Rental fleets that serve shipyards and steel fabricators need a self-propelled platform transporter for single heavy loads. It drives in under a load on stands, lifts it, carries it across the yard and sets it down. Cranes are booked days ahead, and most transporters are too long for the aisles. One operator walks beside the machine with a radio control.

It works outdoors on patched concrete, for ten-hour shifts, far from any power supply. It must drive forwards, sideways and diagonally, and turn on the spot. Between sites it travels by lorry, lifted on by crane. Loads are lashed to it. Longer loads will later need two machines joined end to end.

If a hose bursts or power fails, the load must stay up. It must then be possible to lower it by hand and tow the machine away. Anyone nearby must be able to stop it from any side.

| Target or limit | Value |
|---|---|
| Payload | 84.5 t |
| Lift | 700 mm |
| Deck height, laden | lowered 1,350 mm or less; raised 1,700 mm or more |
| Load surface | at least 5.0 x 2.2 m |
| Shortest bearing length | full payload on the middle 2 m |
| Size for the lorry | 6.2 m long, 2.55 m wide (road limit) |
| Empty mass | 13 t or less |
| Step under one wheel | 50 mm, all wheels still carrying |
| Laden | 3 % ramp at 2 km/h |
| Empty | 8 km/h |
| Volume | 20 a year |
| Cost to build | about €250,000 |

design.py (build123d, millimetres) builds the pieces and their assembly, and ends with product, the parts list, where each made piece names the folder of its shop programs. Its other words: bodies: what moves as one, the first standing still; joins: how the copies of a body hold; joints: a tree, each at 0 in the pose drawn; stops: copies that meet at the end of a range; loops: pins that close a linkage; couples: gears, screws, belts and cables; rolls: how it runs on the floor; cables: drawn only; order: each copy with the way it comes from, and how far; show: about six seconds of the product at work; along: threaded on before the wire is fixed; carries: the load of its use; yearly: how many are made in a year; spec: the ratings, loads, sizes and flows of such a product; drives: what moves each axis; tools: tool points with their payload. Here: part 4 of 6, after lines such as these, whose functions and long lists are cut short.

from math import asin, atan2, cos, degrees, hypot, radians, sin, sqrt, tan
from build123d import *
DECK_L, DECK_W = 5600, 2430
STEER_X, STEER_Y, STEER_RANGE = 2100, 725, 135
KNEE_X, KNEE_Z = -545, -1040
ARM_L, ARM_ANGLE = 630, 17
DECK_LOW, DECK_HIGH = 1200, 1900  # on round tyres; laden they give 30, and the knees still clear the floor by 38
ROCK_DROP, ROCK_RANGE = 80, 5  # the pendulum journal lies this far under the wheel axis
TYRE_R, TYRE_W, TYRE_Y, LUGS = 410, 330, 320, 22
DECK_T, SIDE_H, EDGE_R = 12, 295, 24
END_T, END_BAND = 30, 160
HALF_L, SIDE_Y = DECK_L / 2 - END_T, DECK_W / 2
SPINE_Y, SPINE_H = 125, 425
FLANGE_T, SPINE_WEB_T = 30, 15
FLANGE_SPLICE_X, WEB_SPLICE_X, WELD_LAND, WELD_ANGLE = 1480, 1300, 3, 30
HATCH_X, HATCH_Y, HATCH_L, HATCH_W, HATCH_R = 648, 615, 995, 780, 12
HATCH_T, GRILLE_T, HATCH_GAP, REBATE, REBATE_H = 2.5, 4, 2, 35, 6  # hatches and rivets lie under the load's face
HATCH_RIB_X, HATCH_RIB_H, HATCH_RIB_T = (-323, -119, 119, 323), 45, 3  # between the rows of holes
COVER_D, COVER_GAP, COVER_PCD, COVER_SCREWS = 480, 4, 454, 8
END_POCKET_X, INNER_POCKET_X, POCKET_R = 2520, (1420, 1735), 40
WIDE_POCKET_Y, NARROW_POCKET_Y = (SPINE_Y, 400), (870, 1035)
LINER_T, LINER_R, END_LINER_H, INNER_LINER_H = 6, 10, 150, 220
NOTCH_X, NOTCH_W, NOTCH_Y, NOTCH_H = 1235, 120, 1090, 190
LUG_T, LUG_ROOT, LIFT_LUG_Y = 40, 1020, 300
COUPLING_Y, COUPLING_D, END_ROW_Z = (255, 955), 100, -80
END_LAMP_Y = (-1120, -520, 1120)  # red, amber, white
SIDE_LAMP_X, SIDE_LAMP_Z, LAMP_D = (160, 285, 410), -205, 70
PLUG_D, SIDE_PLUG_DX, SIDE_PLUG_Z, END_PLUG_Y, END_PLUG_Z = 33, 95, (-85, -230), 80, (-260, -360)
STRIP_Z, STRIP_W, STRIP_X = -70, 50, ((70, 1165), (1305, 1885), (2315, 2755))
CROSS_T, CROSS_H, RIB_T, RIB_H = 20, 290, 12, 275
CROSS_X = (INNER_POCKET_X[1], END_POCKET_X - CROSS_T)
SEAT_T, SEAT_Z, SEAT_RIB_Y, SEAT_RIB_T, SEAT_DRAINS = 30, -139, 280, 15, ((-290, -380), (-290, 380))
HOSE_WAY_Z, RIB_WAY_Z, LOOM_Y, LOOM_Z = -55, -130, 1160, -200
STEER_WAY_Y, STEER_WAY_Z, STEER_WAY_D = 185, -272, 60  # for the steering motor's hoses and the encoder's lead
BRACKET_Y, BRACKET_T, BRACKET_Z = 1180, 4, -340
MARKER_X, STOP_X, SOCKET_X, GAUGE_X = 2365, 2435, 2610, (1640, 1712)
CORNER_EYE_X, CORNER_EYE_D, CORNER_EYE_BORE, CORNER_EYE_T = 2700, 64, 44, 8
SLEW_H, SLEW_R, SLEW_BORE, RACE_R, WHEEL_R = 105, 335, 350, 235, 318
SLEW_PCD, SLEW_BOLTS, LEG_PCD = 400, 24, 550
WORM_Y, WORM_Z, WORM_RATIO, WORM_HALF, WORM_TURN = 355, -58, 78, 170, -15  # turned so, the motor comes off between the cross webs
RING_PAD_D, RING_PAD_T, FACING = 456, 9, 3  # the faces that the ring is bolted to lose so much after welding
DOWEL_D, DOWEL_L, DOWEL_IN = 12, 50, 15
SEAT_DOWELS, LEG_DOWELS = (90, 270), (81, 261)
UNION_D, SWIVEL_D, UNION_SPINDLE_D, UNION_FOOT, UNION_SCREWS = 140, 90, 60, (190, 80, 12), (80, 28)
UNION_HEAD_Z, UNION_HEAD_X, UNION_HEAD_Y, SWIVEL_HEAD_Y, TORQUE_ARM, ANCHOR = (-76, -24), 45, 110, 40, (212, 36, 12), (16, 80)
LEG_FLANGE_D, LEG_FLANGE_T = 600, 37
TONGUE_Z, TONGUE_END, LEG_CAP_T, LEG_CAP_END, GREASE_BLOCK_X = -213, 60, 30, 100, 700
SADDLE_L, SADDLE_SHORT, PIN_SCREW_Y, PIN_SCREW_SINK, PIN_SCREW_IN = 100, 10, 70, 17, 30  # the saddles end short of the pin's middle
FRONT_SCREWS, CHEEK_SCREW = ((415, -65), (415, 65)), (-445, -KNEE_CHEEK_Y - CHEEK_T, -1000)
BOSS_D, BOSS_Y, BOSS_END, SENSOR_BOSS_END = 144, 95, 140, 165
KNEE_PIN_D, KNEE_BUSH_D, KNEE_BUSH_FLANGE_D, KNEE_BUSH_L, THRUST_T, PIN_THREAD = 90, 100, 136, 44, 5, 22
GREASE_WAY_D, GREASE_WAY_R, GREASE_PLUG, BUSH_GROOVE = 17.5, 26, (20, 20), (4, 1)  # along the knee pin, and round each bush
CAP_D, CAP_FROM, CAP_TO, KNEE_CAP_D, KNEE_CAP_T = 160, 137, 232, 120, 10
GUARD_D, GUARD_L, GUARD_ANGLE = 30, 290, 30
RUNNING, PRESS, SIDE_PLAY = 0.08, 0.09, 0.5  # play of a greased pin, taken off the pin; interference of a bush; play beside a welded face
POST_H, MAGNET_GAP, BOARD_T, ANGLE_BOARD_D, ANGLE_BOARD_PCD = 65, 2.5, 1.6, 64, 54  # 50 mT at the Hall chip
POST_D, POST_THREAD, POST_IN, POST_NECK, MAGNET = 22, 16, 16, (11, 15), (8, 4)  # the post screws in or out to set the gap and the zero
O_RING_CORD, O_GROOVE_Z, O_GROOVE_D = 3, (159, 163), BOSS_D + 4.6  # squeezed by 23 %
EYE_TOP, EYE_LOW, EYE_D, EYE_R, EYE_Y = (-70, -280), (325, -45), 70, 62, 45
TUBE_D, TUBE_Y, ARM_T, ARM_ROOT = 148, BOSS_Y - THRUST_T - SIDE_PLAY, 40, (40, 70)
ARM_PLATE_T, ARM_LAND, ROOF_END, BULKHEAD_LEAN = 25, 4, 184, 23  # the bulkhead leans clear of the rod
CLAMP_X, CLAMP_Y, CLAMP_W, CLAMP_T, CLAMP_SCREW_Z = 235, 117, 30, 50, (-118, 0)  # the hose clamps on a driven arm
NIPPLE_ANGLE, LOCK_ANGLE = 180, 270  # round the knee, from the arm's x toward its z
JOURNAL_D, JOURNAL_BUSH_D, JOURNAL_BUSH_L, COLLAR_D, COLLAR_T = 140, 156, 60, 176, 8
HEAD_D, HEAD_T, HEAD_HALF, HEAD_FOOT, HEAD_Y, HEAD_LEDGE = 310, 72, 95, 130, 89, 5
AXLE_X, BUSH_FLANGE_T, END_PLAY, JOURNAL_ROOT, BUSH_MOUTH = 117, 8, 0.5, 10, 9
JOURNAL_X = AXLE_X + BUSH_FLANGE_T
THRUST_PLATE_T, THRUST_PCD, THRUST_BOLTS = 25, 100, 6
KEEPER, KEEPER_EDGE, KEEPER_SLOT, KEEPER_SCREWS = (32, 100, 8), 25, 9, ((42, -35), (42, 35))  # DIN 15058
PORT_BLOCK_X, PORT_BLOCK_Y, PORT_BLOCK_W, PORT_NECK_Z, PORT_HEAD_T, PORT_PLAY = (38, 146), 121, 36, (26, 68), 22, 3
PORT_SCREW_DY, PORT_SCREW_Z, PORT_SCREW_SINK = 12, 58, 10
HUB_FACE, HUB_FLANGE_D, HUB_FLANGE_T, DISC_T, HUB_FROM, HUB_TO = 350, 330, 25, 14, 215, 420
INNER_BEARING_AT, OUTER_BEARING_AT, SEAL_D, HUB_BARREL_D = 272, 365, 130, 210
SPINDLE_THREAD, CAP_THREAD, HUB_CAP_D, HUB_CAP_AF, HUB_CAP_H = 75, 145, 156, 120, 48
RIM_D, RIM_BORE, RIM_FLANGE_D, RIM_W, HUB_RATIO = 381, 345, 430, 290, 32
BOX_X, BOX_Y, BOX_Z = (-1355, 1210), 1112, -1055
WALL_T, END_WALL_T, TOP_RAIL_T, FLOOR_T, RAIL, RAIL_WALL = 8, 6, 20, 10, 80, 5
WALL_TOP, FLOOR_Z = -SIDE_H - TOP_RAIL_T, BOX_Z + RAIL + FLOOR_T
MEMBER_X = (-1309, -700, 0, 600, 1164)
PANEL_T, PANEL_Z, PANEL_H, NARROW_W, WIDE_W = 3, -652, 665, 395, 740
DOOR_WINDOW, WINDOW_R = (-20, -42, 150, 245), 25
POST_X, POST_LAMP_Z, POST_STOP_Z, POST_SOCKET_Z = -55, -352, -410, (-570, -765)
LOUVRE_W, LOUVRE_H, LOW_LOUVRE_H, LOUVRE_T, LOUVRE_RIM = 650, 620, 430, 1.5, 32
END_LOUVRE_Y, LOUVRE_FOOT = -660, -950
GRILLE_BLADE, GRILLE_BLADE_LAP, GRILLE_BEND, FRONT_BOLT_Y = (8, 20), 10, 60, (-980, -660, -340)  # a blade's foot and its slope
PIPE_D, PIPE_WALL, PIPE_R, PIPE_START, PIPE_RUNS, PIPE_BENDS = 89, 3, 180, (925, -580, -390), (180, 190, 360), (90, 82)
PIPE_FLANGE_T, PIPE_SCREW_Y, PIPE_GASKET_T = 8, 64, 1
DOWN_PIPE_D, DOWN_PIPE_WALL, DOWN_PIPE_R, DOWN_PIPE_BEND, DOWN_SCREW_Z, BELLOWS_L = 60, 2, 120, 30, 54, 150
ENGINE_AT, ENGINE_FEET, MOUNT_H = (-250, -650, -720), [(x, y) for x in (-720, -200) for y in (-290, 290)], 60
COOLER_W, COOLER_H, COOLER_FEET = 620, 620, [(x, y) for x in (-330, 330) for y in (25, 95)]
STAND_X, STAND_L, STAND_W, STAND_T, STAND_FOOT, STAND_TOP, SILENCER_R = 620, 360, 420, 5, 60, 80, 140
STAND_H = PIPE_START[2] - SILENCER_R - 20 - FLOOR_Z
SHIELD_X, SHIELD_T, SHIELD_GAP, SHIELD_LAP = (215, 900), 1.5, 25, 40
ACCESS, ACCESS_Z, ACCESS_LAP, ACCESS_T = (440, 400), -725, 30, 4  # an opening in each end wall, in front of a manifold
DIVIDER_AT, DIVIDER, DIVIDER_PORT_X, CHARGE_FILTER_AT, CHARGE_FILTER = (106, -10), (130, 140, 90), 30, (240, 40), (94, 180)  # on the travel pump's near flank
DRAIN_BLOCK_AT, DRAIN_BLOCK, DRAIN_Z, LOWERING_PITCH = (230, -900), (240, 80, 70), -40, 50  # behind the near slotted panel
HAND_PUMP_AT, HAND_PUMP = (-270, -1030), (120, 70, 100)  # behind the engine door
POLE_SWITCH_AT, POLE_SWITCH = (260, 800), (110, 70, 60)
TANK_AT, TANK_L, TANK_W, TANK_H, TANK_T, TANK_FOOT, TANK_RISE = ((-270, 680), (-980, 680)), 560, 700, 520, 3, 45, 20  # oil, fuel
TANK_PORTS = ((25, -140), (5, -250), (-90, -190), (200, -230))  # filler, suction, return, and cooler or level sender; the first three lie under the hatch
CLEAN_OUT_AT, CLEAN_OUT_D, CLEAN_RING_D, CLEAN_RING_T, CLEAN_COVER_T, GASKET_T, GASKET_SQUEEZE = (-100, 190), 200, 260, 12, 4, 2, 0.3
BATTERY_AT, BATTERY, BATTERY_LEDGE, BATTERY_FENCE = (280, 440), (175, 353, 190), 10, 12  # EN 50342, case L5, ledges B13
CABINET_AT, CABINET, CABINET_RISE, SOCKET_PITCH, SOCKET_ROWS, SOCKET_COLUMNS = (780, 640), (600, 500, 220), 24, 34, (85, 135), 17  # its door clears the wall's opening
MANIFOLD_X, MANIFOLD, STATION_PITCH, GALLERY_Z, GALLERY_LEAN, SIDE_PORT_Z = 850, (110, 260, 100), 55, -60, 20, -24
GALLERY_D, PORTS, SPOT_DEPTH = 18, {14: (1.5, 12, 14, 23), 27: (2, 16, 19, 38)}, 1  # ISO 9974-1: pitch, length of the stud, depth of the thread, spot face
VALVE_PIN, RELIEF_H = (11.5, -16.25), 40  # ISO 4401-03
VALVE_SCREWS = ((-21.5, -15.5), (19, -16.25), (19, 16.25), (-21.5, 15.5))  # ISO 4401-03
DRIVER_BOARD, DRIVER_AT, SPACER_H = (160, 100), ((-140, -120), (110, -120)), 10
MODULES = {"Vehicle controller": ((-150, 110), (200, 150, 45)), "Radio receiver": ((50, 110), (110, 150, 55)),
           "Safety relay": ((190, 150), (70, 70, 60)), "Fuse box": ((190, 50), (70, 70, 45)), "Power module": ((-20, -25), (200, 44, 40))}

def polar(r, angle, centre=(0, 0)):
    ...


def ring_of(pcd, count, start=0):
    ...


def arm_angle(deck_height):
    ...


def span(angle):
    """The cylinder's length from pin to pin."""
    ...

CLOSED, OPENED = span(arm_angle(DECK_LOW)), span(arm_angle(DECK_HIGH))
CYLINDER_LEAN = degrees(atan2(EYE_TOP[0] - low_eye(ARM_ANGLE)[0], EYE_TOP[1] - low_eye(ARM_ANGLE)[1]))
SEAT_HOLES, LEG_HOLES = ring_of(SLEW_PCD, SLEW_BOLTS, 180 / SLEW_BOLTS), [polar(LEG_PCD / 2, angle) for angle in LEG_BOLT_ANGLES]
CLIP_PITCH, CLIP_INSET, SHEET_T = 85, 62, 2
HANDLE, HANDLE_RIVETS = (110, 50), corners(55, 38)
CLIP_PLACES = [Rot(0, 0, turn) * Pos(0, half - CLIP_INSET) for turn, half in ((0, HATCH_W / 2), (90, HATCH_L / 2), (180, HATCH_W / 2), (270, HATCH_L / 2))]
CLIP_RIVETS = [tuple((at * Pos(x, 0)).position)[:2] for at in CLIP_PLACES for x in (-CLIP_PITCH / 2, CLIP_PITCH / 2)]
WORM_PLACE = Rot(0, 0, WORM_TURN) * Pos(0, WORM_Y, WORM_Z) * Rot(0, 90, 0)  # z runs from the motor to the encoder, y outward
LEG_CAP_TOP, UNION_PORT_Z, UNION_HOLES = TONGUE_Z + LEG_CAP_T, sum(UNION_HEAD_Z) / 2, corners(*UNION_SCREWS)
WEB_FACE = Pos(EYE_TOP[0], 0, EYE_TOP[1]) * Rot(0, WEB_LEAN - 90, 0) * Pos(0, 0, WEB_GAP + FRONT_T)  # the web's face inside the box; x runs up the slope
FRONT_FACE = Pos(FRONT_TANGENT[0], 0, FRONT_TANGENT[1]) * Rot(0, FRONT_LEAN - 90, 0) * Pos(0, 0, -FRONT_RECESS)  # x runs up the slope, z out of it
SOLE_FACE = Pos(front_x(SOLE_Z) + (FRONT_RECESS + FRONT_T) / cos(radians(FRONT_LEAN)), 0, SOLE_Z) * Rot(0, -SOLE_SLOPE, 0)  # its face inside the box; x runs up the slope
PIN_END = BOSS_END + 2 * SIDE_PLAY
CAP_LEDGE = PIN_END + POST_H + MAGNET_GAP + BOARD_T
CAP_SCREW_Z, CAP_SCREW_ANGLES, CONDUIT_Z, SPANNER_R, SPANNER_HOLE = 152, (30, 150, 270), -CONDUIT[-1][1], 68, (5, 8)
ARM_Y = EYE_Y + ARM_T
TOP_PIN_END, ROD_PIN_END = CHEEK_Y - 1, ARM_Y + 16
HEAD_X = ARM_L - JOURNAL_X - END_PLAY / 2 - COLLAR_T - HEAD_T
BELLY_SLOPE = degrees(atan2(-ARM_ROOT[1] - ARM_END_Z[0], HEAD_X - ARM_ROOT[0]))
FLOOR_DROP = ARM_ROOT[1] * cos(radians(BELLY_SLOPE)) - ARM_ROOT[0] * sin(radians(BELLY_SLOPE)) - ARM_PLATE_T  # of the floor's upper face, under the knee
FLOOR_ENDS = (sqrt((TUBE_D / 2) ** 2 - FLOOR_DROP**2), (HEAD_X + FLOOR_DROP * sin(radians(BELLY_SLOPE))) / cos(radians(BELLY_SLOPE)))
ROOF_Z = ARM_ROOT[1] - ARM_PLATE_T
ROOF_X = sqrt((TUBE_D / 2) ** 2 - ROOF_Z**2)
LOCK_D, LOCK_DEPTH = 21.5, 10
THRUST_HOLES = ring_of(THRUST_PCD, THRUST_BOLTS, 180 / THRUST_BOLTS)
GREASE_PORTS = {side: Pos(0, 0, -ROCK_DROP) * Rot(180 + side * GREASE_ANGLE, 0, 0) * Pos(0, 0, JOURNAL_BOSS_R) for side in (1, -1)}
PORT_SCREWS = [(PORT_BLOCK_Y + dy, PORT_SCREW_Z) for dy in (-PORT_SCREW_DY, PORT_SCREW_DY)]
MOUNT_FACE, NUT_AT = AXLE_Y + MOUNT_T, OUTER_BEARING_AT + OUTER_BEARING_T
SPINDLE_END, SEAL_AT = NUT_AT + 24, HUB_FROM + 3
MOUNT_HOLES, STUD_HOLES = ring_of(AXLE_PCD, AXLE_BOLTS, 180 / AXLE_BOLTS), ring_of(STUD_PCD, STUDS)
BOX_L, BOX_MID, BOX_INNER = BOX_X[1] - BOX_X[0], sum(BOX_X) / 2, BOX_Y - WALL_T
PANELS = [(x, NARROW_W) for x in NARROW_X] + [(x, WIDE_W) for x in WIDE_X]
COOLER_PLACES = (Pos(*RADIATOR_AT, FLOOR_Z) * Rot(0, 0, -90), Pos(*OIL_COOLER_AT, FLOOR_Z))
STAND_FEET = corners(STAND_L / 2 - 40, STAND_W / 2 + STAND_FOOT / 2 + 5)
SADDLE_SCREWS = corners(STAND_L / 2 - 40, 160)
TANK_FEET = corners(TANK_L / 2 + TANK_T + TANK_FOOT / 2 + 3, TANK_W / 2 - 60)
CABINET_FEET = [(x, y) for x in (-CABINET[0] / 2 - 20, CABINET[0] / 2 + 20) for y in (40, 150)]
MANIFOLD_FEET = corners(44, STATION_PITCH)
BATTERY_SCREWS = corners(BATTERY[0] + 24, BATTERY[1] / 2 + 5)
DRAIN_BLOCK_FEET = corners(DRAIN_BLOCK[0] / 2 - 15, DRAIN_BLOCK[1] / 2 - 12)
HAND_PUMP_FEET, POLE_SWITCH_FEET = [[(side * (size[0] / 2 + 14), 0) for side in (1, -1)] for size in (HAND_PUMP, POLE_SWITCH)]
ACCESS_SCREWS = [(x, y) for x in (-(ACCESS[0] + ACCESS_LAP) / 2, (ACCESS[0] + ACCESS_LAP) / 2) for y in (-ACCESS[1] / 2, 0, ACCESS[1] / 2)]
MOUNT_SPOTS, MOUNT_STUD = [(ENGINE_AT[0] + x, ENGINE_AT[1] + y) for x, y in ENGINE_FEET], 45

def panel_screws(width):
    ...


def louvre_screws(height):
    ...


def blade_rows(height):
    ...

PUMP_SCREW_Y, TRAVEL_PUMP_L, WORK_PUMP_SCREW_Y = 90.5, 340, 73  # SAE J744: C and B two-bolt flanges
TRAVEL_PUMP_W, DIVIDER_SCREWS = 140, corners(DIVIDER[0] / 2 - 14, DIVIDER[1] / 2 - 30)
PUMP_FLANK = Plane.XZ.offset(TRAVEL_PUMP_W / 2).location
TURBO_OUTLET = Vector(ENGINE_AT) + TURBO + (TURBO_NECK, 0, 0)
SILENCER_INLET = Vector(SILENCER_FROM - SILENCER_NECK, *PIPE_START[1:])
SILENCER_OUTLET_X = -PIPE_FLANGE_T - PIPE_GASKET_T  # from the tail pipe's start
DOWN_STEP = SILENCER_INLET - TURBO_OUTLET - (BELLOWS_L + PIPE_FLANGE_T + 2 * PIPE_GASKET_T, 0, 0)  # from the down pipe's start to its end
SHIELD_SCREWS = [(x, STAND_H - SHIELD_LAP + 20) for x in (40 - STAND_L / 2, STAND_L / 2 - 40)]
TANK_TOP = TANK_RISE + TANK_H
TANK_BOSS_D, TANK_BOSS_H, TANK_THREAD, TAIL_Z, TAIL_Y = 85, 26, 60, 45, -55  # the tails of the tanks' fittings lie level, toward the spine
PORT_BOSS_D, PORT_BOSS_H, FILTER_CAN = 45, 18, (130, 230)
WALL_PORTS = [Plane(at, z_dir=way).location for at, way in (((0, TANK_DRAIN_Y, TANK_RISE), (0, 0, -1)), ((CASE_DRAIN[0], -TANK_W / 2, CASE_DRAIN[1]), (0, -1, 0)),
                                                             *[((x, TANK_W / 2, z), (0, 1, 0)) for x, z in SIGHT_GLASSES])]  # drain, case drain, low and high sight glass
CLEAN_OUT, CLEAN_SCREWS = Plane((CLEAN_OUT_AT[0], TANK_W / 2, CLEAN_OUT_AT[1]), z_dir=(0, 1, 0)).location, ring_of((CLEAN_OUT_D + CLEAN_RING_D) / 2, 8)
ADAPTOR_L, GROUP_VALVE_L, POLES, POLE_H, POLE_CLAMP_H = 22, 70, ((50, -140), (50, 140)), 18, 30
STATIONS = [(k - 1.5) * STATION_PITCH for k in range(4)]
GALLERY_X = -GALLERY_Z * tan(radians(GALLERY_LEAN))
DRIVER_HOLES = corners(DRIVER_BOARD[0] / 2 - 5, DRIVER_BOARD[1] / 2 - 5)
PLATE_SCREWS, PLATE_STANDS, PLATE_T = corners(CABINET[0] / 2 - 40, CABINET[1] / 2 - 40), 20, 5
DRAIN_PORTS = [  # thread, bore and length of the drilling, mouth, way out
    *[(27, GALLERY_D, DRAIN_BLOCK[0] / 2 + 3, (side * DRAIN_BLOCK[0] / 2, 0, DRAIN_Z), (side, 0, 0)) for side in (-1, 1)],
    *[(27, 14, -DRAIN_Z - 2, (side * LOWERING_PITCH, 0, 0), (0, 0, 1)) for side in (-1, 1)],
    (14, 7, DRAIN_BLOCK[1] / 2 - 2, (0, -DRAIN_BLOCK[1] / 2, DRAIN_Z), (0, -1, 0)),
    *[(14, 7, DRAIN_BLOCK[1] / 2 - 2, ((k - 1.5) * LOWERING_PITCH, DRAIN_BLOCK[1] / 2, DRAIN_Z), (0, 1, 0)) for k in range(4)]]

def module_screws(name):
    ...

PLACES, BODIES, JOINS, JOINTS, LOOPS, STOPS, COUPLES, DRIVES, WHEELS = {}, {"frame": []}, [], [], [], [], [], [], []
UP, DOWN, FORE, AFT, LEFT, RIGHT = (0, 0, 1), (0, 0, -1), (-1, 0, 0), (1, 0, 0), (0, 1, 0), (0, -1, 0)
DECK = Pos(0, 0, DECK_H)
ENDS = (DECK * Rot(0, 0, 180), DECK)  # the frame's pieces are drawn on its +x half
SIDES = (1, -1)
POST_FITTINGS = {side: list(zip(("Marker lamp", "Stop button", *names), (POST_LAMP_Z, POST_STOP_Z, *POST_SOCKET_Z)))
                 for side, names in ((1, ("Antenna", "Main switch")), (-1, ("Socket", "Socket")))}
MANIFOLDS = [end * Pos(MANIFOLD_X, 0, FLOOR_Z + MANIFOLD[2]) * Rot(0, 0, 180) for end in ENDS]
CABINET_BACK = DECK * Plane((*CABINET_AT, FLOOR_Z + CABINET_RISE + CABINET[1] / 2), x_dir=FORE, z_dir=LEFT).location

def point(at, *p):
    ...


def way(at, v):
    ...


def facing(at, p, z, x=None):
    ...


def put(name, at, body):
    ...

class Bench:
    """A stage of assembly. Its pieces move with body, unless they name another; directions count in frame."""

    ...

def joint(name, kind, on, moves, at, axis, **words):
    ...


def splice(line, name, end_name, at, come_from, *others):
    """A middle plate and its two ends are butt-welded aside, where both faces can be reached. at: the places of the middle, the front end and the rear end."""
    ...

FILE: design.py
def weld_frame(line):
    """The spine is built on its top flange, so that the diaphragms are welded under the load; then the deck. All that follows goes in from below, but for the end plates and skirts, which come from outboard."""
    webs, decks, ribs, lugs, sides = {}, {}, {}, {}, {}
    flanges = lambda z: [end * Pos(0, 0, z) for end in (DECK, *ENDS)]
    tops = splice(line, "Spine flange", "Spine end flange", flanges(0), UP)
    for side in SIDES:
        at = DECK * Pos(0, side * (SPINE_Y - SPINE_WEB_T / 2), -SPINE_H / 2) * Rot(90 - 90 * side, 0, 0)
        sides[side] = splice(line, "Spine web", "Spine end web", (at, at * Rot(0, 180, 0), at), DOWN, tops)
    for e, end in enumerate(ENDS):
        for side in SIDES:
            webs[e, side] = sides[side if e else -side]
        for x in (HATCH_X / 2, NOTCH_X, CROSS_X[0] + CROSS_T / 2, CROSS_X[1] + CROSS_T / 2):
            line.weld("Diaphragm", end * Pos(x, 0, 0), DOWN, *[plates[e if x > FLANGE_SPLICE_X else -1] for plates in (tops, *sides.values())], travel=400)
    bottoms = splice(line, "Spine flange", "Spine end flange", flanges(FLANGE_T - SPINE_H), DOWN, *sides.values())
    for e, end in enumerate(ENDS):
        for side, name in ((1, "Deck plate"), (-1, "Lamp deck plate")):
            decks[e, side] = line.weld(name, end, UP, tops[e], tops[-1], *([decks[0, -side]] if e else []), travel=320)
    seats, rings, frames, plates = {}, {}, {}, []
    for e, end in enumerate(ENDS):
        for side in SIDES:
            deck, web, middle, outward = decks[e, side], webs[e, side][e], webs[e, side][-1], end * Rot(0, 0, 90 - 90 * side)  # outward: its y points to this side
            frames[e, side] = line.weld("Hatch frame", end * Pos(HATCH_X, side * HATCH_Y, 0), DOWN, deck)
            rings[e, side] = line.weld("Cover ring", end * Pos(STEER_X, side * STEER_Y, 0), DOWN, deck)
            for x in (0, NOTCH_X)[1 - e:]:
                ribs[e, side, x] = line.weld("Rib", outward * Pos(side * x, 0, 0), DOWN, deck, middle, travel=440)
                lugs[e, side, x] = line.weld("Lashing lug", outward * Pos(side * x, 0, 0), DOWN, deck, ribs[e, side, x], travel=320)
            inner, outer = [line.weld("Cross web", outward * Pos(side * (x + CROSS_T / 2), 0, 0), DOWN, deck, web, travel=440) for x in CROSS_X]
            seat_ribs = [line.weld("Seat rib", end * Pos(STEER_X, side * STEER_Y + y, 0), DOWN, deck, inner, outer, travel=320) for y in (-SEAT_RIB_Y, SEAT_RIB_Y)]
            seat = end * Pos(STEER_X, side * STEER_Y, SEAT_Z + SEAT_T / 2) * Rot(90 - 90 * side, 0, 0)
            seats[e, side] = line.weld("Ring seat", seat, DOWN, inner, outer, web, deck, *seat_ribs, travel=320)
            line.weld("Ring pad", end * Pos(STEER_X, side * STEER_Y, SEAT_Z) * Rot(180, 0, 0), DOWN, seats[e, side], travel=320)
            line.weld("Corner eye", end * Pos(CORNER_EYE_X, side * (SIDE_Y - DECK_T / 2), -SIDE_H), DOWN, deck)
            line.weld("Lifting lug", end * Pos(0, side * LIFT_LUG_Y, 0), DOWN, inner, travel=440)
            wide_y, pocket_x = side * (sum(WIDE_POCKET_Y) + LINER_T) / 2, (END_POCKET_X + HALF_L) / 2
            line.weld("Inner pocket", end * Pos((INNER_POCKET_X[1] + NOTCH_X + RIB_T / 2) / 2, wide_y, 0), DOWN, deck, inner, travel=440)
            line.weld("Wide pocket", end * Pos(pocket_x, wide_y, 0), DOWN, deck, outer, travel=440)
            line.weld("Narrow pocket", end * Pos(pocket_x, side * sum(NARROW_POCKET_Y) / 2, 0), DOWN, deck, outer, travel=320)
            for name, on in (("Corner plate", outer), ("Gauge plate", inner)):
                line.weld(name, end * Pos(0, side * (BRACKET_Y - BRACKET_T / 2), 0), DOWN, on)
        outboard = AFT if e else FORE
        plates.append(line.weld("End plate", end, outboard, tops[e], bottoms[e], webs[e, 1][e], webs[e, -1][e], decks[e, 1], decks[e, -1]))
        for side in SIDES:
            line.weld("End skirt", end * Pos(HALF_L + END_T / 2, 0, 0) * Rot(0, 0, 90 - 90 * side), outboard, plates[e], decks[e, side])
    for side in SIDES:
        line.weld("Sill", DECK * Rot(0, 0, 90 - 90 * side), DOWN, decks[1, side], decks[0, -side], ribs[1, side, 0], ribs[1, side, NOTCH_X], ribs[0, -side, NOTCH_X])
    return decks, plates, frames, seats


def line_ways(line):
    """Once the frame is painted, rubber goes round the edges that hoses and looms pass."""
    for side in SIDES:
        for x in (-NOTCH_X, 0, NOTCH_X):
            line.fit("Rib edging", facing(DECK, (x, side * STEER_Y, RIB_WAY_Z), AFT, LEFT), travel=20)
        line.fit("Spine edging", facing(DECK, (HATCH_X, side * (SPINE_Y - SPINE_WEB_T / 2), -SPINE_H / 2), (0, side, 0), AFT), travel=25)
        for end in ENDS:
            line.fit("Web edging", facing(end, (CROSS_X[0] + CROSS_T / 2, side * STEER_Y, HOSE_WAY_Z), FORE, LEFT), travel=30)
            line.fit("Loom grommet", facing(end, (CROSS_X[0] + CROSS_T / 2, side * LOOM_Y, LOOM_Z), FORE, LEFT), travel=30)
            line.fit("Hose grommet", facing(end, (CROSS_X[0] + CROSS_T / 2, side * STEER_WAY_Y, STEER_WAY_Z), FORE, LEFT), travel=30)

def angle_sensor(bench, at, ledge, body):
    """The board on its ledge, with the Hall chip toward the magnet."""
    seat = at * Pos(0, 0, ledge) * Rot(180, 0, 0)
    bench.fit("Angle board", seat, travel=90, body=body)
    bench.screws("Cap screw M3x6", seat, ring_of(ANGLE_BOARD_PCD, 3), BOARD_T, body)


def magnet_post(bench, at, body):
    aside = Bench(body, at)
    post = aside.fit("Magnet post", at)
    aside.fit("Magnet", at * Pos(0, 0, POST_H - MAGNET[1]), travel=6, joins=[(post, "glue")])
    aside.fit("Post nut", at, DOWN, POST_IN + 10)
    bench.take(post.lower(), aside, way(bench.frame.inverse() * at, UP), POST_IN + 3)


def along_axle(at, side):
    """The frame of a round piece whose z points to that side of the bogie."""
    return at * Rot(-90 * side, 0, 0)


def weld_leg(n, top, driven):
    leg = Bench(f"leg {n}", top)
    flange = leg.fit("Leg flange", top)
    cheeks = [leg.weld(name, top, DOWN, flange, travel=200) for name in ("Left cheek", "Right cheek")]
    saddles = [leg.weld("Eye saddle", top * Pos(EYE_TOP[0], side * PIN_SCREW_Y, EYE_TOP[1]), UP, cheek, flange) for side, cheek in zip(SIDES, cheeks)]
    leg.weld("Leg cap", top, UP, *cheeks, *saddles)
    front = leg.weld("Leg front", top * FRONT_FACE, way(FRONT_FACE * Rot(0, -30, 0), UP), *cheeks)
    sole = leg.weld("Leg sole", top * SOLE_FACE, DOWN, front, *cheeks, travel=320)
    leg.weld("Leg web", top * WEB_FACE, AFT, flange, sole, *cheeks, travel=600)
    leg.weld("Guard tube", top * FRONT_FACE * Pos(350, -15 if driven else 15, GUARD_D / 2) * Rot(0, 0, GUARD_ANGLE if driven else -GUARD_ANGLE), way(FRONT_FACE, UP), front)
    bosses = []
    for side, cheek, name in zip(SIDES, cheeks, ("Knee boss", "Sensor boss")):
        bosses.append(leg.weld(name, along_axle(top * Pos(KNEE_X, 0, KNEE_Z), side), (0, side, 0), cheek))
    leg.screws("Button screw M8x12", top * FRONT_FACE, FRONT_SCREWS)
    leg.fit("Button screw M8x12", facing(top, CHEEK_SCREW, RIGHT), travel=15)
    for side, boss in zip(SIDES, bosses):  # each bush's flange is faced to suit the welded leg
        leg.fit("Knee bush", along_axle(top * Pos(KNEE_X, 0, KNEE_Z), side) * Pos(0, 0, BOSS_Y), (0, -side, 0), 50, [(boss, "press")])
    return leg, flange


def weld_arm(n, arm):
    """The journal goes on last, so that the seams in the rod's pocket can be reached."""
    bench, belly = Bench(f"arm {n}", arm), Rot(0, BELLY_SLOPE, 0)
    tube = bench.fit("Arm tube", along_axle(arm, -1))
    sides = [bench.weld("Arm side", arm * Pos(0, side * (EYE_Y + ARM_T / 2), 0), AFT, tube) for side in SIDES]
    floor = bench.weld("Arm floor", arm * belly * Pos(FLOOR_ENDS[0], 0, -FLOOR_DROP) * Rot(180, 0, 0), way(belly, DOWN), tube, *sides, travel=100)
    bulkhead = bench.weld("Arm bulkhead", arm * Pos(ROOF_END, 0, ROOF_Z) * Rot(0, 90 - BULKHEAD_LEAN, 0), UP, floor, *sides, travel=220)
    bench.weld("Arm roof", arm * Pos(ROOF_X, 0, ROOF_Z), UP, tube, bulkhead, *sides, travel=100)
    journal = bench.weld("Journal", arm * Pos(HEAD_X + HEAD_T + COLLAR_T, 0, -ROCK_DROP) * Rot(0, 90, 0), AFT, floor, *sides, travel=100)
    return bench, journal


def idler_hub(bogie, name, at, axle, outward):
    bogie.fit("Stub axle", at, body=axle)
    bogie.screws("Cap screw M16x50", at, MOUNT_HOLES, MOUNT_FACE, axle)
    bench = Bench(name, at)
    hub = bench.fit("Idler hub", at)
    for stud in bench.several("Wheel stud", [at * Pos(x, y, 0) for x, y in STUD_HOLES], 90, back=True):
        JOINS.append([stud, hub, "press"])
    inner, outer = at * Pos(0, 0, INNER_BEARING_AT) * Rot(180, 0, 0), at * Pos(0, 0, OUTER_BEARING_AT)
    cup, _ = bench.unit([("Inner bearing cup", inner, name), ("Inner bearing cone", inner, axle)], DOWN, 70)
    bench.fit("Hub seal", at * Pos(0, 0, SEAL_AT), DOWN, 20, [(hub, "press")])
    bogie.take(f"hub of {name}", bench, outward, 220)
    bogie.fit("Bearing spacer", at, travel=180, body=axle)
    outer_cup, _ = bogie.unit([("Outer bearing cup", outer, name), ("Outer bearing cone", outer, axle)], outward, 70)
    JOINS.extend([[cup, hub, "press"], [outer_cup, hub, "press"]])
    bogie.fit("Spindle nut", at * Pos(0, 0, NUT_AT), travel=30, body=axle)
    bogie.fit("Hub cap", at * Pos(0, 0, HUB_TO), travel=20, body=name)
    bogie.fit("Hub nipple", at * Pos(0, 0, HUB_TO + HUB_CAP_H), travel=10, body=name)


def drive_hub(bogie, name, at, axle, outward):
    spindle, rotor, hub = bogie.unit([("Drive spindle", at, axle), ("Drive rotor", at, f"{name} rotor"), ("Drive hub", at, name)], outward, 90)
    bogie.several("Cap screw M16x50", [at * Pos(x, y, MOUNT_FACE) for x, y in MOUNT_HOLES], 260, axle)
    side, level = outward[1], at * Rot(90 * outward[1], 0, 0)
    aside = way(level, (0, side * 400, 0))
    bogie.fit("Port block" if side > 0 else "Right port block", level, path=[way(level, (-125, 0, 0)), aside], body=axle)
    bogie.several("Cap screw M8x110", [facing(level, (PORT_SCREW_SINK - PORT_BLOCK_X[1], side * y, z), FORE) for y, z in PORT_SCREWS], 145, axle, then=[aside])
    COUPLES.append({"follows": f"{name} rotor", "drive": name, "ratio": -HUB_RATIO, "between": [rotor, hub], "unit": True})
    # 45 cm3 at 270 bar, 400 bar at most, through 32 : 1; 10 km/h at the small displacement
    DRIVES.append({"joint": name, "by": [spindle, rotor], "rated": 5500, "peak": 8200, "speed": 388, "brake": True})


def spine_side(top):
    """The side of a bogie that the spine lies on."""
    return 1 if top.position.X * top.position.Y > 0 else -1


def slew_place(top):
    """The slewing drive's upper face; its worm lies toward the spine."""
    return top * Pos(0, 0, SEAT_Z - RING_PAD_T) * Rot(0, 0, 90 - 90 * spine_side(top))


def past_the_leg(face, side):
    """The way out from under a leg's flange; face has z downward."""
    return [way(face, move) for move in ((0, 0, 100), (0, side * 290, 0), (0, 0, 900))]


def dowel_ring(line, face, pcd, angles, plate, body):
    """face: the ring's, with z toward the plate. The dowels are tight in the plate, and slide out of the ring."""
    for angle in angles:
        then = () if body == "frame" else past_the_leg(face, 1 if sin(radians(angle)) > 0 else -1)
        dowel, = line.several("Dowel", [face * Pos(*polar(pcd / 2, angle), -DOWEL_IN)], DOWEL_L + 10, body, then=then)
        JOINS.append([dowel, plate, "press"])


def build_bogie(line, n, top, driven, seat_plate):
    leg, arm_body, axle_body = f"leg {n}", f"arm {n}", f"axle {n}"
    arm = top * Pos(KNEE_X, 0, KNEE_Z) * Rot(0, -ARM_ANGLE, 0)
    axle, rod_eye = arm * Pos(ARM_L, 0, 0), arm * Pos(EYE_LOW[0], 0, EYE_LOW[1])
    top_eye = top * Pos(EYE_TOP[0], 0, EYE_TOP[1]) * Rot(0, CYLINDER_LEAN, 0)
    rod_at, knee = top_eye * Pos(0, 0, -span(ARM_ANGLE)), along_axle(top * Pos(KNEE_X, 0, KNEE_Z), -1)

    bogie, flange = weld_leg(n, top, driven)
    ram = Bench(leg, top)
    case, rod = ram.unit([("Cylinder barrel", top_eye, f"barrel {n}"), ("Cylinder rod", rod_at, f"rod {n}")], DOWN, 60)
    ram.fit("Top pin", facing(top, (EYE_TOP[0], 0, EYE_TOP[1]), LEFT, UP), travel=2 * TOP_PIN_END + 5)
    bogie.take(f"cylinder {n}", ram, way(Rot(0, CYLINDER_LEAN, 0), DOWN), 900)
    bogie.screws("Cap screw M16x70", top, [(EYE_TOP[0], side * PIN_SCREW_Y) for side in SIDES], LEG_CAP_TOP - PIN_SCREW_SINK)
    welded_arm, head = weld_arm(n, arm)
    bogie.take(f"arm {n}", welded_arm, DOWN, 260)
    pin = along_axle(arm, -1)
    plugged = Bench(arm_body, pin)
    plugged.fit("Knee pin", pin)
    for end in SIDES:
        plugged.fit("Set screw M20x20", facing(pin, (*polar(GREASE_WAY_R, NIPPLE_ANGLE), end * (PIN_END - 1)), (0, 0, end)), travel=25)
    bogie.take(f"knee pin {n}", plugged, RIGHT, 320)
    bogie.fit("Set screw M20x40", facing(pin, (*polar(KNEE_PIN_D / 2 - RUNNING / 2 - LOCK_DEPTH + 40, LOCK_ANGLE), 0), polar(1, LOCK_ANGLE)), travel=50, body=arm_body)
    bogie.fit("Grease nipple", facing(pin, (*polar(TUBE_D / 2, NIPPLE_ANGLE), 0), polar(1, NIPPLE_ANGLE)), travel=10, body=arm_body)
    bogie.fit("Knee cap", pin * Rot(180, 0, 0) * Pos(0, 0, PIN_END), body=arm_body)
    bogie.screws("Sunk screw M10x25", pin * Rot(180, 0, 0), [(0, 0)], PIN_END + KNEE_CAP_T, arm_body)
    bogie.fit("Rod pin", along_axle(rod_eye, 1), travel=2 * ROD_PIN_END + 5, body=arm_body)
    for side in SIDES:
        keeper = along_axle(rod_eye, side) * Pos(0, 0, ARM_Y)
        bogie.fit("Keeper plate", keeper, path=[way(arm, (15, 0, 0)), way(keeper, (0, 0, 100))], body=arm_body)
        bogie.screws("Hex bolt M10x20", keeper, KEEPER_SCREWS, KEEPER[2], arm_body)
        if driven:
            clamp = arm * Pos(CLAMP_X, side * CLAMP_Y, 0) * Rot(0, 0, 90 - 90 * side)
            bogie.fit("Hose clamp", clamp, way(top.inverse() * clamp, LEFT), 100, body=arm_body)
            bogie.several("Hex bolt M8x70", [facing(arm, (CLAMP_X, side * (ARM_Y + CLAMP_T), z), (0, side, 0)) for z in CLAMP_SCREW_Z], 75, arm_body)
    magnet_post(bogie, pin * Pos(0, 0, PIN_END), arm_body)
    sensor = Bench(leg, top)
    cap = sensor.fit("Sensor cap", knee)
    angle_sensor(sensor, knee, CAP_LEDGE, leg)
    sensor.fit("Cap seal", knee * Pos(0, 0, sum(O_GROOVE_Z) / 2), LEFT, 30, [(cap, "press")])
    sensor.fit("Conduit gland", facing(knee, (0, CAP_D / 2, CONDUIT_Z), LEFT), travel=15)
    bogie.take(f"knee sensor {n}", sensor, RIGHT, 90)
    for angle in CAP_SCREW_ANGLES:
        bogie.fit("Set screw M8x8", facing(knee, (*polar(BOSS_D / 2 + 8, angle), CAP_SCREW_Z), polar(1, angle)), travel=12)
    bogie.fit("Grease block", top * FRONT_FACE * Pos(GREASE_BLOCK_X, 0, 0), travel=15)

    bench, journal = Bench(axle_body, axle), axle * Pos(0, 0, -ROCK_DROP) * Rot(0, 90, 0)
    body = bench.fit("Axle body", axle)
    for flip, come_from in ((0, FORE), (180, AFT)):
        bench.fit("Journal bush", journal * Rot(flip, 0, 0) * Pos(0, 0, -AXLE_X), come_from, 70, [(body, "press")])
    for side, port in GREASE_PORTS.items():
        bench.fit("Grease nipple" if (side > 0) == driven else "Grease elbow", axle * port, travel=12)
    seal = lambda flip: journal * Rot(flip, 0, 0) * Pos(0, 0, AXLE_X)
    bogie.fit("Journal seal", seal(180), way(Rot(0, -ARM_ANGLE, 0), AFT), 280, [(head, "press")], arm_body)
    bogie.take(f"axle {n}", bench, way(Rot(0, -ARM_ANGLE, 0), AFT), 280)
    thrust = journal * Pos(0, 0, JOURNAL_X + END_PLAY / 2)
    plate = bogie.fit("Thrust plate", thrust, body=arm_body)
    bogie.fit("Journal seal", seal(0), joins=[(plate, "press")], body=arm_body)
    bogie.screws("Hex bolt M20x55", thrust, THRUST_HOLES, THRUST_PLATE_T, arm_body)
    wheels = {side: f"wheel {n} {'left' if side > 0 else 'right'}" for side in SIDES}
    for side, name in wheels.items():
        (drive_hub if driven else idler_hub)(bogie, name, along_axle(axle, side), axle_body, (0, side, 0))

    seat, under = slew_place(top), top * Pos(0, 0, SEAT_Z - RING_PAD_T)
    worm_at = seat * WORM_PLACE
    _, wheel, worm, motor, _ = line.unit([("Slew housing", seat, "frame"), ("Slew wheel", under, leg), ("Slew worm", worm_at, f"worm {n}"), ("Steer motor", worm_at, "frame"),
                                                ("Steering encoder", worm_at, "frame")], DOWN, 400)
    line.several("Cap screw M20x70", [seat * Pos(x, y, RING_PAD_T + SEAT_T) for x, y in SEAT_HOLES], 200)
    dowel_ring(line, seat, SLEW_PCD, SEAT_DOWELS, seat_plate, "frame")
    line.take(f"bogie {n}", bogie, DOWN, 420)
    ring_face = under * Pos(0, 0, -SLEW_H) * Rot(180, 0, 0)
    for side in SIDES:
        line.screws("Hex bolt M20x70", ring_face, [(x, y) for x, y in LEG_HOLES if side * y > 0], LEG_FLANGE_T, leg, past_the_leg(ring_face, side))
    dowel_ring(line, ring_face, LEG_PCD, [-angle for angle in LEG_DOWELS], flange, leg)
    line.fit("Anchor pin", top * Pos(-SLEW_PCD / 2, 0, SEAT_Z), travel=150, joins=[(seat_plate, "press")])
    union = "Union" if driven else "Swivel"
    line.unit([(f"{union} body", top, leg), (f"{union} head", top, f"union {n}")], UP, 200)
    line.screws("Cap screw M10x25", top, UNION_HOLES, LEG_CAP_TOP + UNION_FOOT[2], leg)

    joint(f"steer {n}", "hinge", "frame", leg, top, UP, range=[-STEER_RANGE, STEER_RANGE])
    joint(f"worm {n}", "hinge", "frame", f"worm {n}", worm_at, UP)
    joint(f"union {n}", "hinge", leg, f"union {n}", top, UP)
    joint(f"knee {n}", "hinge", leg, arm_body, arm, LEFT, range=[ARM_ANGLE - arm_angle(DECK_LOW), ARM_ANGLE - arm_angle(DECK_HIGH)])
    joint(f"top eye {n}", "hinge", leg, f"barrel {n}", top_eye, LEFT)
    joint(f"lift {n}", "slide", f"barrel {n}", f"rod {n}", rod_at, DOWN, range=[CLOSED - span(ARM_ANGLE), OPENED - span(ARM_ANGLE)])
    joint(f"pendulum {n}", "hinge", arm_body, axle_body, journal, UP, range=[-ROCK_RANGE, ROCK_RANGE], holds_by="load")  # it swings freely, and the floor under its two tyres sets it
    LOOPS.append({"between": [f"rod {n}", arm_body], "at": point(rod_eye, 0, 0, 0), "axis": way(top, LEFT)})
    LOOPS.append({"between": [f"union {n}", "frame"], "type": "slot", "at": point(top, -SLEW_PCD / 2, 0, UNION_HEAD_Z[0] + TORQUE_ARM[2] / 2), "axis": list(UP), "along": way(top, AFT)})
    STOPS.extend({"joint": f"lift {n}", "at": end - span(ARM_ANGLE), "between": [rod, case]} for end in (CLOSED, OPENED))
    STOPS.extend({"joint": f"pendulum {n}", "at": side * ROCK_RANGE, "between": [body, head]} for side in SIDES)
    COUPLES.append({"follows": f"worm {n}", "drive": f"steer {n}", "ratio": WORM_RATIO, "between": [worm, wheel], "unit": True})
    # 315 cm3 at 250 bar, 310 bar at most, through 78 : 1 at an efficiency of 0.4; 31 l/min. It has no brake: the worm locks itself
    DRIVES.append({"joint": f"steer {n}", "by": [motor, worm], "rated": 35000, "peak": 43000, "speed": 7, "brake": True})
    # A bore of 160 at 300 bar, 320 bar at most; 9.7 l/min; the deck's weight takes it back. It has no brake: the seat valve holds the oil
    DRIVES.append({"joint": f"lift {n}", "by": [case, rod], "rated": 600000, "peak": 640000, "speed": 8, "brake": True})
    for side, name in wheels.items():
        for moving in (name, f"{name} rotor")[:1 + driven]:
            JOINTS.append({"name": moving, "type": "hinge", "on": axle_body, "moves": moving, "at": point(axle, 0, side * TYRE_Y, 0), "axis": [0, 1, 0]})
    return [(name, along_axle(axle, side), along_axle(axle * Rot(0, ARM_ANGLE, 0), side)) for side, name in wheels.items()]


def mount_wheel(line, name, at, level):
    rim, tyre = put("Rim", at, name), put("Tyre", level * Pos(0, 0, TYRE_Y), name)
    line.steps.append({"put": [rim, tyre], "path": [way(at, (0, 0, TYRE_W - 10)), [0, 0, -2 * TYRE_R - 40]]})
    line.several("Wheel nut", [at * Pos(x, y, HUB_FACE + DISC_T) for x, y in STUD_HOLES], 130, name)
    WHEELS.append([name, tyre])


def weld_housing():
    box, rail_z = Bench(), BOX_Z + RAIL / 2
    rails = [box.fit("Base rail", DECK * Pos(BOX_MID, BOX_INNER - RAIL / 2, rail_z))]
    members = [box.weld("Cross member", DECK * Pos(x, 0, rail_z) * Rot(0, 0, 90), UP, rails[0], travel=100) for x in MEMBER_X]
    rails.append(box.weld("Base rail", DECK * Pos(BOX_MID, RAIL / 2 - BOX_INNER, rail_z), UP, *members, travel=100))
    floors = [box.weld(name, DECK, UP, rail, *members) for name, rail in zip(("Tank floor", "Engine floor"), rails)]
    walls = [box.weld("Side wall", DECK * Pos(0, side * (BOX_Y - WALL_T / 2), 0), (0, side, 0), floor) for side, floor in zip(SIDES, floors)]
    for name, x, come_from in (("Front wall", BOX_X[0] + END_WALL_T / 2, FORE), ("Rear wall", BOX_X[1] - END_WALL_T / 2, AFT)):
        box.weld(name, DECK * Pos(x, 0, 0), come_from, *walls, *floors)
    box.weld("Battery fence", DECK * Pos(*BATTERY_AT, FLOOR_Z), UP, floors[0], travel=700)
    for side, wall in zip(SIDES, walls):
        box.weld("Top rail", DECK * Pos(0, 0, (WALL_TOP - SIDE_H) / 2) * Rot(90 - 90 * side, 0, 0) * Pos(0, 0, (SIDE_H - WALL_TOP) / 2), UP, wall)
    return box


def from_above(box, *offset):
    """The last piece comes down between the top rails, then slides to its place."""
    step = box.steps[-1]
    del step["from"], step["travel"]
    step["path"] = [[0, 0, 2], [*offset, 0], [0, 0, 800]]


def fit_engine_bay(box):
    for name, at, offset in zip(("Radiator", "Oil cooler"), COOLER_PLACES, ((260, 150), (0, 260))):
        box.unit([(name, DECK * at, "frame"), (f"{name} fan", facing(DECK * at, (0, 145, COOLER_H / 2), LEFT), "frame")], UP, 700)
        from_above(box, *offset)
        box.screws("Hex bolt M8x16", DECK * at, COOLER_FEET, 8, then=[move for move in ((offset[0], 0, 0), (0, offset[1], 0), (0, 0, 700)) if any(move)])
    floor, crank = DECK * Pos(ENGINE_AT[0], ENGINE_AT[1], FLOOR_Z), DECK * Pos(*ENGINE_AT)
    box.several("Engine mount", [floor * Pos(x, y, 0) for x, y in ENGINE_FEET], MOUNT_STUD + 5)
    box.several("Lock nut M16", [floor * Pos(x, y, -FLOOR_T) * Rot(180, 0, 0) for x, y in ENGINE_FEET], RAIL + 5)
    box.unit([("Engine", crank, "frame"), ("Dipstick", facing(crank, (-265, -160, -40), (0, -170, 70), AFT), "frame")], UP, 700)
    from_above(box, 0, 190)
    for side, then in ((-1, [(0, -400, 0)]), (1, [(0, 100, 0), (0, 0, 800)])):
        box.screws("Hex bolt M16x40", floor, [(x, y) for x, y in ENGINE_FEET if side * y > 0], MOUNT_H + 20, then=then)
    box.fit("Travel pump", crank, AFT, 20)
    box.screws("Cap screw M16x45", crank * Rot(0, 90, 0), [(0, -PUMP_SCREW_Y), (0, PUMP_SCREW_Y)], 20)
    divider = crank * PUMP_FLANK * Pos(*DIVIDER_AT)
    box.fit("Flow divider", divider, path=[[0, -10, 0], [0, 0, 800]])
    box.screws("Cap screw M12x110", divider, DIVIDER_SCREWS, DIVIDER[2], then=[(0, -75, 0), (320, 0, 0), (0, -500, 0)])
    box.fit("Charge filter", crank * PUMP_FLANK * Pos(*CHARGE_FILTER_AT), path=[[0, -20, 0], [220, 0, 0], [0, -500, 0]])
    tandem = crank * Pos(TRAVEL_PUMP_L, 0, 0) * Rot(90, 0, 0)
    box.fit("Work pump", tandem, AFT, 20)
    box.screws("Cap screw M12x40", tandem * Rot(0, 90, 0), [(0, -WORK_PUMP_SCREW_Y), (0, WORK_PUMP_SCREW_Y)], 20)
    stand, pipe = DECK * Pos(STAND_X, PIPE_START[1], FLOOR_Z), DECK * Pos(*PIPE_START)
    can = Bench()
    can.several("Silencer stand", [stand, stand * Rot(0, 0, 180)])
    can.fit("Silencer", pipe, travel=300)
    can.screws("Hex bolt M8x20", stand, SADDLE_SCREWS, STAND_H + 6)
    can.several("Nut M8", [stand * Pos(x, y, STAND_H - STAND_T) * Rot(180, 0, 0) for x, y in SADDLE_SCREWS], STAND_H)
    can.fit("Heat shield", stand, travel=420)
    for side in SIDES:
        can.several("Button screw M6x8", [facing(stand, (x, side * ((STAND_W + STAND_T) / 2 + SHIELD_T), z), (0, side, 0)) for x, z in SHIELD_SCREWS], 12)
    box.take("silencer", can, UP, 700)
    box.screws("Hex bolt M8x16", stand, STAND_FEET, STAND_T)
    down, outlet, inlet = Bench(), DECK * Pos(TURBO_OUTLET) * Pos(PIPE_GASKET_T, 0, 0), DECK * Pos(SILENCER_INLET) * Pos(-PIPE_GASKET_T, 0, 0)
    start = outlet * Pos(BELLOWS_L, 0, 0) * Rot(degrees(atan2(DOWN_STEP.Z, DOWN_STEP.Y)), 0, 0)
    tube = down.fit("Down pipe", start)
    down.weld("Bellows", outlet, FORE, tube)
    down.weld("Down pipe flange", inlet, AFT, tube)
    down.fit("Down pipe lagging", start, in_place="wound")
    box.take("down pipe", down, UP, 700)
    for at, turn, then in ((outlet, 90, ()), (inlet, -90, [(0, -120, 0), (0, 0, 500)])):
        box.fit("Down pipe gasket", at * Rot(0, 0, 90 + turn), UP, 200)
        box.screws("Hex bolt M10x20", at * Rot(0, turn, 0), [(-DOWN_SCREW_Z, 0), (DOWN_SCREW_Z, 0)], PIPE_FLANGE_T, then=then)
    tail = Bench()
    tail.weld("Pipe flange", pipe, FORE, tail.fit("Tail pipe", pipe))
    tail.fit("Lagging", pipe, in_place="wound")
    box.take("tail pipe", tail, UP, 800)
    box.fit("Pipe gasket", pipe * Pos(SILENCER_OUTLET_X, 0, 0), UP, 200)
    box.screws("Hex bolt M10x20", pipe * Rot(0, 90, 0), [(0, -PIPE_SCREW_Y), (0, PIPE_SCREW_Y)], then=[(0, 0, 200)])


def fit_hand_gear(box):
    """What lowers a dead machine and frees its brakes is worked from beside it, through the near panels."""
    at, bench = DECK * Pos(*DRAIN_BLOCK_AT, FLOOR_Z + DRAIN_BLOCK[2]), Bench()
    bench.fit("Drain block", at)
    for d, _, _, mouth, out in DRAIN_PORTS:
        bench.fit("Lowering valve" if out == LEFT else f"Adaptor M{d}", facing(at, mouth, out, AFT if out == UP else UP) * Pos(0, 0, -SPOT_DEPTH), travel=22)
    box.take("drain block", bench, path=[[0, 0, 30], [-18, 0, 0], [0, -400, 0]])
    box.screws("Cap screw M8x80", at, DRAIN_BLOCK_FEET)
    at = DECK * Pos(*HAND_PUMP_AT, FLOOR_Z)
    box.fit("Hand pump", at, path=[[0, 0, 20], [0, -200, 0]])
    box.screws("Hex bolt M8x16", at, HAND_PUMP_FEET, 6)


def fit_tank_bay(box):
    for k, (x, y) in enumerate(TANK_AT):
        at, tank = DECK * Pos(x, y, FLOOR_Z), Bench()
        shell = tank.fit("Tank shell", at)
        ends = [tank.weld("Tank end", at * Rot(0, 0, turn), come_from, shell) for turn, come_from in ((0, AFT), (180, FORE))]
        lid = tank.weld("Tank lid", at, UP, shell, *ends)
        ports = [at * Pos(*port, TANK_TOP + TANK_T) for port in TANK_PORTS]
        for port in ports:
            tank.weld("Tank boss", port, UP, lid)
        for port in WALL_PORTS:
            tank.fit("Port boss", at * port, joins=[(shell, "weld")])
        hole = at * CLEAN_OUT
        tank.fit("Cleaning ring", hole, joins=[(shell, "weld")])
        tank.fit("Cleaning gasket", hole * Pos(0, 0, CLEAN_RING_T))
        cover = hole * Pos(0, 0, CLEAN_RING_T + GASKET_T - GASKET_SQUEEZE)
        tank.fit("Cleaning cover", cover)
        tank.screws("Hex bolt M8x16", cover, CLEAN_SCREWS, CLEAN_COVER_T)
        drain, *side_ports = [at * port * Pos(0, 0, PORT_BOSS_H) for port in WALL_PORTS]
        for name, port in zip((("Adaptor M27", "Port plug")[k], "Sight glass", "Sight glass"), side_ports):
            tank.fit(name, port, travel=22)
        for name, port in zip(("Filler cap", *(("Suction pipe", "Return filter", "Cooler pipe"), ("Fuel pipe", "Fuel pipe", "Level sender"))[k]), ports):
            tank.fit(name, port * Pos(0, 0, TANK_BOSS_H), travel=TANK_H + 10)
        box.take(("oil tank", "fuel tank")[k], tank, UP, 700)
        from_above(box, 0, -170)
        box.fit("Port plug", drain, travel=RAIL + 30)
        box.screws("Hex bolt M8x12", at, TANK_FEET, TANK_T, then=[(0, 0, 560), (0, -150, 0), (0, 0, 200)])
    at = DECK * Pos(*BATTERY_AT, FLOOR_Z)
    batteries = [box.fit("Battery", at * Pos(side * BATTERY[0] / 2, 0, 0) * Rot(0, 0, 90 - 90 * side), travel=700) for side in SIDES]
    box.several("Battery bar", [at * Rot(0, 0, turn) * Pos(0, 0, BATTERY_LEDGE) for turn in (0, 180)], 700)
    box.screws("Hex bolt M8x30", at, BATTERY_SCREWS, BATTERY_LEDGE + WALL_T)
    box.fit("Pole fuse", at * Pos(BATTERY[0] / 2 + POLES[0][0], POLES[0][1], BATTERY[2]) * Rot(0, 0, -90), travel=500, joins=[(batteries[0], "clamp")])
    at = DECK * Pos(*POLE_SWITCH_AT, FLOOR_Z)
    box.fit("Pole switch", at, travel=700)
    box.screws("Hex bolt M8x16", at, POLE_SWITCH_FEET, 6)

    back, cabinet = CABINET_BACK, Bench()
    plate = back * Pos(0, 0, PLATE_STANDS + PLATE_T)
    cabinet.fit("Cabinet", back)
    cabinet.fit("Mounting plate", back * Pos(0, 0, PLATE_STANDS), travel=220)
    cabinet.screws("Hex bolt M8x16", plate, PLATE_SCREWS)
    for name, (spot, size) in MODULES.items():
        cabinet.fit(name, plate * Pos(*spot, 0), travel=200)
        cabinet.screws("Cap screw M5x10", plate, module_screws(name), 4)
    for spot in DRIVER_AT:
        cabinet.several("Spacer", [plate * Pos(*spot, 0) * Pos(x, y, 0) for x, y in DRIVER_HOLES])
        cabinet.fit("Driver board", plate * Pos(*spot, SPACER_H), travel=200)
        cabinet.screws("Cap screw M3x16", plate * Pos(*spot, 0), DRIVER_HOLES, SPACER_H + BOARD_T)
    cabinet.fit("Cabinet door", back * Pos(0, 0, CABINET[2] - 15))
    box.take("cabinet", cabinet, UP, 700)
    box.screws("Hex bolt M8x12", DECK * Pos(*CABINET_AT, FLOOR_Z), CABINET_FEET, 4)

    for k, at in enumerate(MANIFOLDS):
        valves = Bench()
        valves.fit("Manifold", at)
        side_port = lambda side, y: facing(at, (side * (MANIFOLD[0] / 2 - SPOT_DEPTH), y, SIDE_PORT_Z), (side, 0, 0), UP)
        valves.fit("Group valve", side_port(1, STATIONS[0]), travel=15)
        for side in SIDES:
            valves.several("Adaptor M14", [side_port(side, y) for y in STATIONS[side > 0:]], 15)
            ends = [facing(at, (dx, side * (MANIFOLD[1] / 2 - SPOT_DEPTH), GALLERY_Z), (0, side, 0), UP) for dx in (-GALLERY_X, GALLERY_X)]
            valves.several("Port plug" if (k, side) == (0, -1) else "Adaptor M27", ends, 22)
        box.take(f"manifold {k + 1}", valves, UP, 700)
        box.screws("Cap screw M8x110", at, MANIFOLD_FEET)
        box.several("Relief plate", [at * Pos(0, y, 0) for y in STATIONS[::3]], 90)
        for name, stations, z in (("Steering valve", STATIONS[1:3], 0), ("Lift valve", STATIONS[::3], RELIEF_H)):
            box.several(name, [at * Pos(0, y, z) for y in stations], 90)
            box.screws(f"Cap screw M5x{50 + z}", at, [(dx, y + dy) for y in stations for dx, dy in VALVE_SCREWS], 42 + z)


def fit_louvre(bench, name, at, height, screw="Button screw M6x8"):
    bench.fit(name, at)
    bench.screws(screw, at, louvre_screws(height), LOUVRE_T)

def dress_walls(box):
    grille = facing(DECK, (BOX_X[0], END_LOUVRE_Y, LOUVRE_FOOT + LOUVRE_H / 2), FORE, RIGHT)
    bench = Bench()
    frame = bench.fit("Radiator grille", grille)
    JOINS.extend([blade, frame, "weld"] for blade in bench.several("Grille blade", [grille * Pos(0, y, PANEL_T) for y in blade_rows(LOUVRE_H)], 20))
    box.take("radiator grille", bench, FORE, 60)
    box.screws("Button screw M6x10", grille, louvre_screws(LOUVRE_H), PANEL_T)
    box.several("Hex bolt M10x20", [facing(DECK, (BOX_X[0], y, BOX_Z + RAIL / 2), FORE) for y in FRONT_BOLT_Y], 25)
    fit_louvre(box, "Low louvre", facing(DECK, (BOX_X[1], END_LOUVRE_Y, LOUVRE_FOOT + LOW_LOUVRE_H / 2), AFT, LEFT), LOW_LOUVRE_H)
    for side in SIDES:
        for name, z in POST_FITTINGS[side]:
            box.through_panel(name, facing(DECK, (POST_X, side * BOX_Y, z), (0, side, 0), (-side, 0, 0)), WALL_T, inward=260, then=[(0, 0, 600)])


def close_housing(box):
    for x, out, along in zip(BOX_X, (FORE, AFT), (RIGHT, LEFT)):
        at = facing(DECK, (x, 0, ACCESS_Z), out, along)
        box.fit("Access cover", at)
        box.screws("Hex bolt M8x12", at, ACCESS_SCREWS, ACCESS_T)
    for side, names in ((-1, ("Slotted panel", "Slotted panel", "Engine door", "Louvre panel")), (1, ("Plain panel", "Plain panel", "Service door", "Service door"))):
        face = lambda x, z: facing(DECK, (x, side * BOX_Y, z), (0, side, 0), (-side, 0, 0))
        for name, (x, width) in zip(names, PANELS):
            at = face(x, PANEL_Z)
            if name == "Louvre panel":
                bench = Bench()
                bench.fit(name, at)
                fit_louvre(bench, "Louvre", at * Pos(0, 0, PANEL_T), LOUVRE_H, "Button screw M6x12")
                bench.several("Lock nut M6", [at * Pos(x, y, 0) * Rot(180, 0, 0) for x, y in louvre_screws(LOUVRE_H)], 12)
                box.take("louvre panel", bench, (0, side, 0), 60)
            else:
                box.fit(name, at)
            if name == "Engine door":
                box.fit("Window edging", at * Pos(*DOOR_WINDOW[:2], PANEL_T / 2), travel=15)
            box.screws("Knob screw M8x16" if "door" in name else "Button screw M8x12", at, panel_screws(width), PANEL_T)


def fit_lamps(line, decks, plates):
    colours = ("Red lamp", "Amber lamp", "White lamp")
    for e, end in enumerate(ENDS):
        nose = lambda y, z: facing(end, (DECK_L / 2, y, z), AFT)
        for name, y, x in zip(colours, END_LAMP_Y, SIDE_LAMP_X):
            line.through_panel(name, nose(-y, END_ROW_Z), END_T, "Lamp nut", 30, [(0, 0, -400)])
            line.through_panel(name, facing(end, (x, -SIDE_Y, SIDE_LAMP_Z), RIGHT), DECK_T, "Lamp nut", 360, [(0, 0, -300)])
        plugs = line.several("Coupling plug", [nose(side * y, END_ROW_Z) for y in COUPLING_Y for side in SIDES], 20)
        plugs += line.several("Small plug", [nose(side * END_PLUG_Y, z) for z in END_PLUG_Z for side in SIDES], 20)
        JOINS.extend([copy, plates[e], "press"] for copy in plugs)
        for side in SIDES:
            face = lambda x, y, z: facing(end, (x, side * y, z), (0, side, 0), (-side, 0, 0))
            plugs = line.several("Small plug", [face(STEER_X + dx, SIDE_Y, z) for dx in (-SIDE_PLUG_DX, SIDE_PLUG_DX) for z in SIDE_PLUG_Z], 20)
            JOINS.extend([copy, decks[e, side], "press"] for copy in plugs)
            for name, ends in zip(("Long reflector", "Middle reflector", "Short reflector"), STRIP_X):
                line.fit(name, face(sum(ends) / 2, SIDE_Y, STRIP_Z), joins=[(decks[e, side], "glue")])


def fit_corners(line):
    for end in ENDS:
        for side in SIDES:
            for name, x in (("Marker lamp", MARKER_X), ("Stop button", STOP_X), ("Socket", SOCKET_X), *[("Gauge", x) for x in GAUGE_X]):
                line.through_panel(name, facing(end, (x, side * BRACKET_Y, BRACKET_Z), (0, side, 0), (-side, 0, 0)), BRACKET_T, then=[(0, 0, -120), way(end, (0, side * 200, 0))])


def close_deck(line, frames):
    for (e, side), frame in frames.items():
        cover = ENDS[e] * Pos(STEER_X, side * STEER_Y, 0) * Rot(0, 0, 90 - 90 * side)
        line.fit("Round cover", cover)
        line.screws("Sunk screw M8x20", cover, ring_of(COVER_PCD, COVER_SCREWS, 180 / COVER_SCREWS))
        at = Pos(*point(ENDS[e], HATCH_X, side * HATCH_Y, 0))
        bench, name = Bench(), "Plain hatch" if at.position.Y > 0 else "Perforated hatch" if e else "Grille hatch"
        t = GRILLE_T if name == "Grille hatch" else HATCH_T
        at = at * Pos(0, 0, t - REBATE_H)
        lid = bench.fit(name, at)
        JOINS.extend([rib, lid, "weld"] for rib in bench.several("Hatch rib", [at * Pos(x, 0, -t) for x in HATCH_RIB_X], back=True))
        if name != "Grille hatch":
            bench.several("Hatch clip", [at * place * Pos(0, 0, -t) for place in CLIP_PLACES], back=True)
            bench.fit("Flush handle", at * Pos(0, 0, -t - SHEET_T), DOWN)
            bench.several("Rivet", [at * Pos(x, y, 0) for x, y in CLIP_RIVETS + HANDLE_RIVETS], 12)
        line.take(lid.lower(), bench, UP, 60)
        JOINS.append([lid, frame, "rests"])


BOGIES = {n: DECK * Pos(x * STEER_X, y * STEER_Y, 0) * Rot(0, 0, 90 + 90 * x) for n, x, y in ((1, -1, 1), (2, 1, 1), (3, 1, -1), (4, -1, -1))}
DRIVEN = (1, 3)
